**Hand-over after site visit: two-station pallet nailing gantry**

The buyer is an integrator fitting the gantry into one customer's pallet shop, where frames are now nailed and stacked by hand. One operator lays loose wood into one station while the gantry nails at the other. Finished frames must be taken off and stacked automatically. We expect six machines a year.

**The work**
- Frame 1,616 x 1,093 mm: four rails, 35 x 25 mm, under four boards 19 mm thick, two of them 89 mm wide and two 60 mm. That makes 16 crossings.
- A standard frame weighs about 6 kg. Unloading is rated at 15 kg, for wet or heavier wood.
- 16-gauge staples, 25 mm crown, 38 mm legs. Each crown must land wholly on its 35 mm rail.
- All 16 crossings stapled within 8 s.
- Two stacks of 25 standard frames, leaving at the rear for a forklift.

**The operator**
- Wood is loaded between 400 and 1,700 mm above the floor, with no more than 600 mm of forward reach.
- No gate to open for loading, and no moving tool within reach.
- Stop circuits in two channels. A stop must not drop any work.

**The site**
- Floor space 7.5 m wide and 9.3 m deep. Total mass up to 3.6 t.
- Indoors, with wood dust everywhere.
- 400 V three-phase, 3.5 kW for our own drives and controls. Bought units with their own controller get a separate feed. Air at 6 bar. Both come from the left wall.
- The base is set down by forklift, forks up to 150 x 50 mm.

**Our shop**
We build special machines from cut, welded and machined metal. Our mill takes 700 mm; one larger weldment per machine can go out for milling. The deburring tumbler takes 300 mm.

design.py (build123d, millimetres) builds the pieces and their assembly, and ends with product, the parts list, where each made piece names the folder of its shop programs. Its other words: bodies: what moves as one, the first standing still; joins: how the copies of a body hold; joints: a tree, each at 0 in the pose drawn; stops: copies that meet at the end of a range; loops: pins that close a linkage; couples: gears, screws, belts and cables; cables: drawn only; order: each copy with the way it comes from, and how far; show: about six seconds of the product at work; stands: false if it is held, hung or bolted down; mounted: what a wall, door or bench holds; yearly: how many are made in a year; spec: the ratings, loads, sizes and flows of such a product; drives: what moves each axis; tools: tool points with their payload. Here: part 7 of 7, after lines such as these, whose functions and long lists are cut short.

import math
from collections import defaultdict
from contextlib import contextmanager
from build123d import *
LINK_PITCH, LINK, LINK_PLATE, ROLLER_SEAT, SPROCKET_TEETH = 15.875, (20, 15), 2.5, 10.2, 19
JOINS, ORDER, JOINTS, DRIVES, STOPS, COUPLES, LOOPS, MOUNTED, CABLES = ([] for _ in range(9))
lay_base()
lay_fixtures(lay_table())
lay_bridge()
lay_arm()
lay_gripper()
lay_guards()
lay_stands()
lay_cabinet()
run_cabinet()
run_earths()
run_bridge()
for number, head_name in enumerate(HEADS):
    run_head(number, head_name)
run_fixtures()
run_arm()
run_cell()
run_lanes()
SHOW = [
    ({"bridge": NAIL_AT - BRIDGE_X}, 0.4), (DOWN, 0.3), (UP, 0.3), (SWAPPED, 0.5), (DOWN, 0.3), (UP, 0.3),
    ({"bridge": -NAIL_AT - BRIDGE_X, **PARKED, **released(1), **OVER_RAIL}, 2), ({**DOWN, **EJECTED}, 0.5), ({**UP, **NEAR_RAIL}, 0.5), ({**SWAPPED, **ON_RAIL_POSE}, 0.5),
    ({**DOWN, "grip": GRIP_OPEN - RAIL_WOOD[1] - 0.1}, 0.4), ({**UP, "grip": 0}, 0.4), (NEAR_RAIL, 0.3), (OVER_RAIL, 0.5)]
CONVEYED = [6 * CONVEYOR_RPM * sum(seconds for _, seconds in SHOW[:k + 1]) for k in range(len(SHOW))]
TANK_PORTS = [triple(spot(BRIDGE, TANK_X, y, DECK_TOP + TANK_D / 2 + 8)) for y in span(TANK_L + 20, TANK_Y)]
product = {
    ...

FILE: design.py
    # Earth: from the wall to the earth terminals, and from there to studs on the back plate, the cabinet, both doors, the base, the pedestal and the bridge (green 4 and 5).
    # Drive rail, 400 V 14 A: breaker, two contactors in series, terminal row, five servo drives and two motor starters (black 10, 4 x 2.5 mm2).
    # Control rail, 24 V 10 A: a 3 A breaker feeds the power supply (black 8, 4 x 1.5 mm2); four fuses of 4 A feed the PLC, the safety controller, the drives' logic (red 4) and the bridge (yellow 8).
    # Air, 6 bar: red 16 to the service unit; from its dump valve orange 12 to the receiver and the valve island; from the branch before it orange 10 to the clamp valves and on to the arm, so that a stop drops no work.
    # X motor (1 kW, held to 4.7 A peak), its brake and its encoder: drive 5, one hybrid cable (red 11) through the main chain; the drive's chopper has the braking resistor (black 8).
    # Y motors (400 W, 4.5 A peak), their brakes and encoders: drives 1 to 4; one hybrid cable each (red, orange 11). Each drive's brake output gives 24 V 0.5 A.
    # Conveyor motors (0.25 kW, 0.9 A): one starter each (black 9), which the PLC switches (grey 4) for as long as a stack takes to its stops.
    # The drives take their set points from the PLC's bus (teal 5); the same bus reaches the island's node (teal 7).
    # Each head: tool air (orange 12), two lift tubes (red 6) and one lead (yellow 6) from the island's node for the trigger valve, looped on to the lift's reed switches (yellow 4); the wire of its spring reel (grey 1.2).
    # Clamps: the PLC switches the clamp valves (grey 7); each station has a red circuit for its rails, a black one for its boards, and two tubes (black 4) to each ejector.
    # Start buttons: inputs of the touch panel (grey 4), which has 24 V and the bus (teal 7).
    # Safety inputs, two channels each: the console's stop button (teal 7); five stop boxes with reset, the gate switch with its lock, light curtains and area scanner (yellow 6);
    #   the bridge's two safety sensors (yellow 5, through the main chain); the arm's safe-zone outputs (yellow 9).
    # A stop: the safety controller orders safe stop 1 of all five drives (yellow 5) and opens the arm's stop inputs (yellow 9) and the dump valve (grey 5). The bridge halts in 0.17 s and 80 mm;
    #   after 0.4 s torque is off, the brakes are set and both contactors drop (red 4). Without mains the brakes set at once.
    # Working in turn: the scanner's field before one station is off only while the other station's safety sensor is on its cam and the arm reports that it is out of that side.
    #   That station's clamps and ejectors move only once its field is clear. A curtain is muted only while its conveyor runs and both muting eyes see the stack.
    # Arm: its own controller is left out, so that its stop and zone lines (yellow 9) end at the base's connector box; from there a hybrid cable (black 12 to 6) goes to each of its six motors, brakes and encoders.
    # The arm's handshake and the gripper's 24 V (black 12) and air (orange 10) end at that box too, and go on in the dress pack to the gripper's valve.
    # Grease: one tube (grey 4) from each lubricator to a pinion.
    # Ties hold the lines on the chains' teeth and along their ways, and are left off
    "cables": CABLES,
    "order": ORDER,
    "show": [{"move": {**move, "left conveyor": round(turn), "left stack": round(turn / 360 * SPROCKET_TEETH * LINK_PITCH)}, "seconds": seconds} for (move, seconds), turn in zip(SHOW, CONVEYED)],
    "spec": {
        "grams": 3200000,
        "volts": 400,
        "watts": 3500,
        "mates": [["Gripper plate-1", "PCD 80"]],
        "flows": [{"of": "air", "bar": 6, "in": TANK_PORTS[1], "out": TANK_PORTS[0], "bore": 10}],  # through the receiver
    },
    "stands": False,
    "mounted": MOUNTED,
}
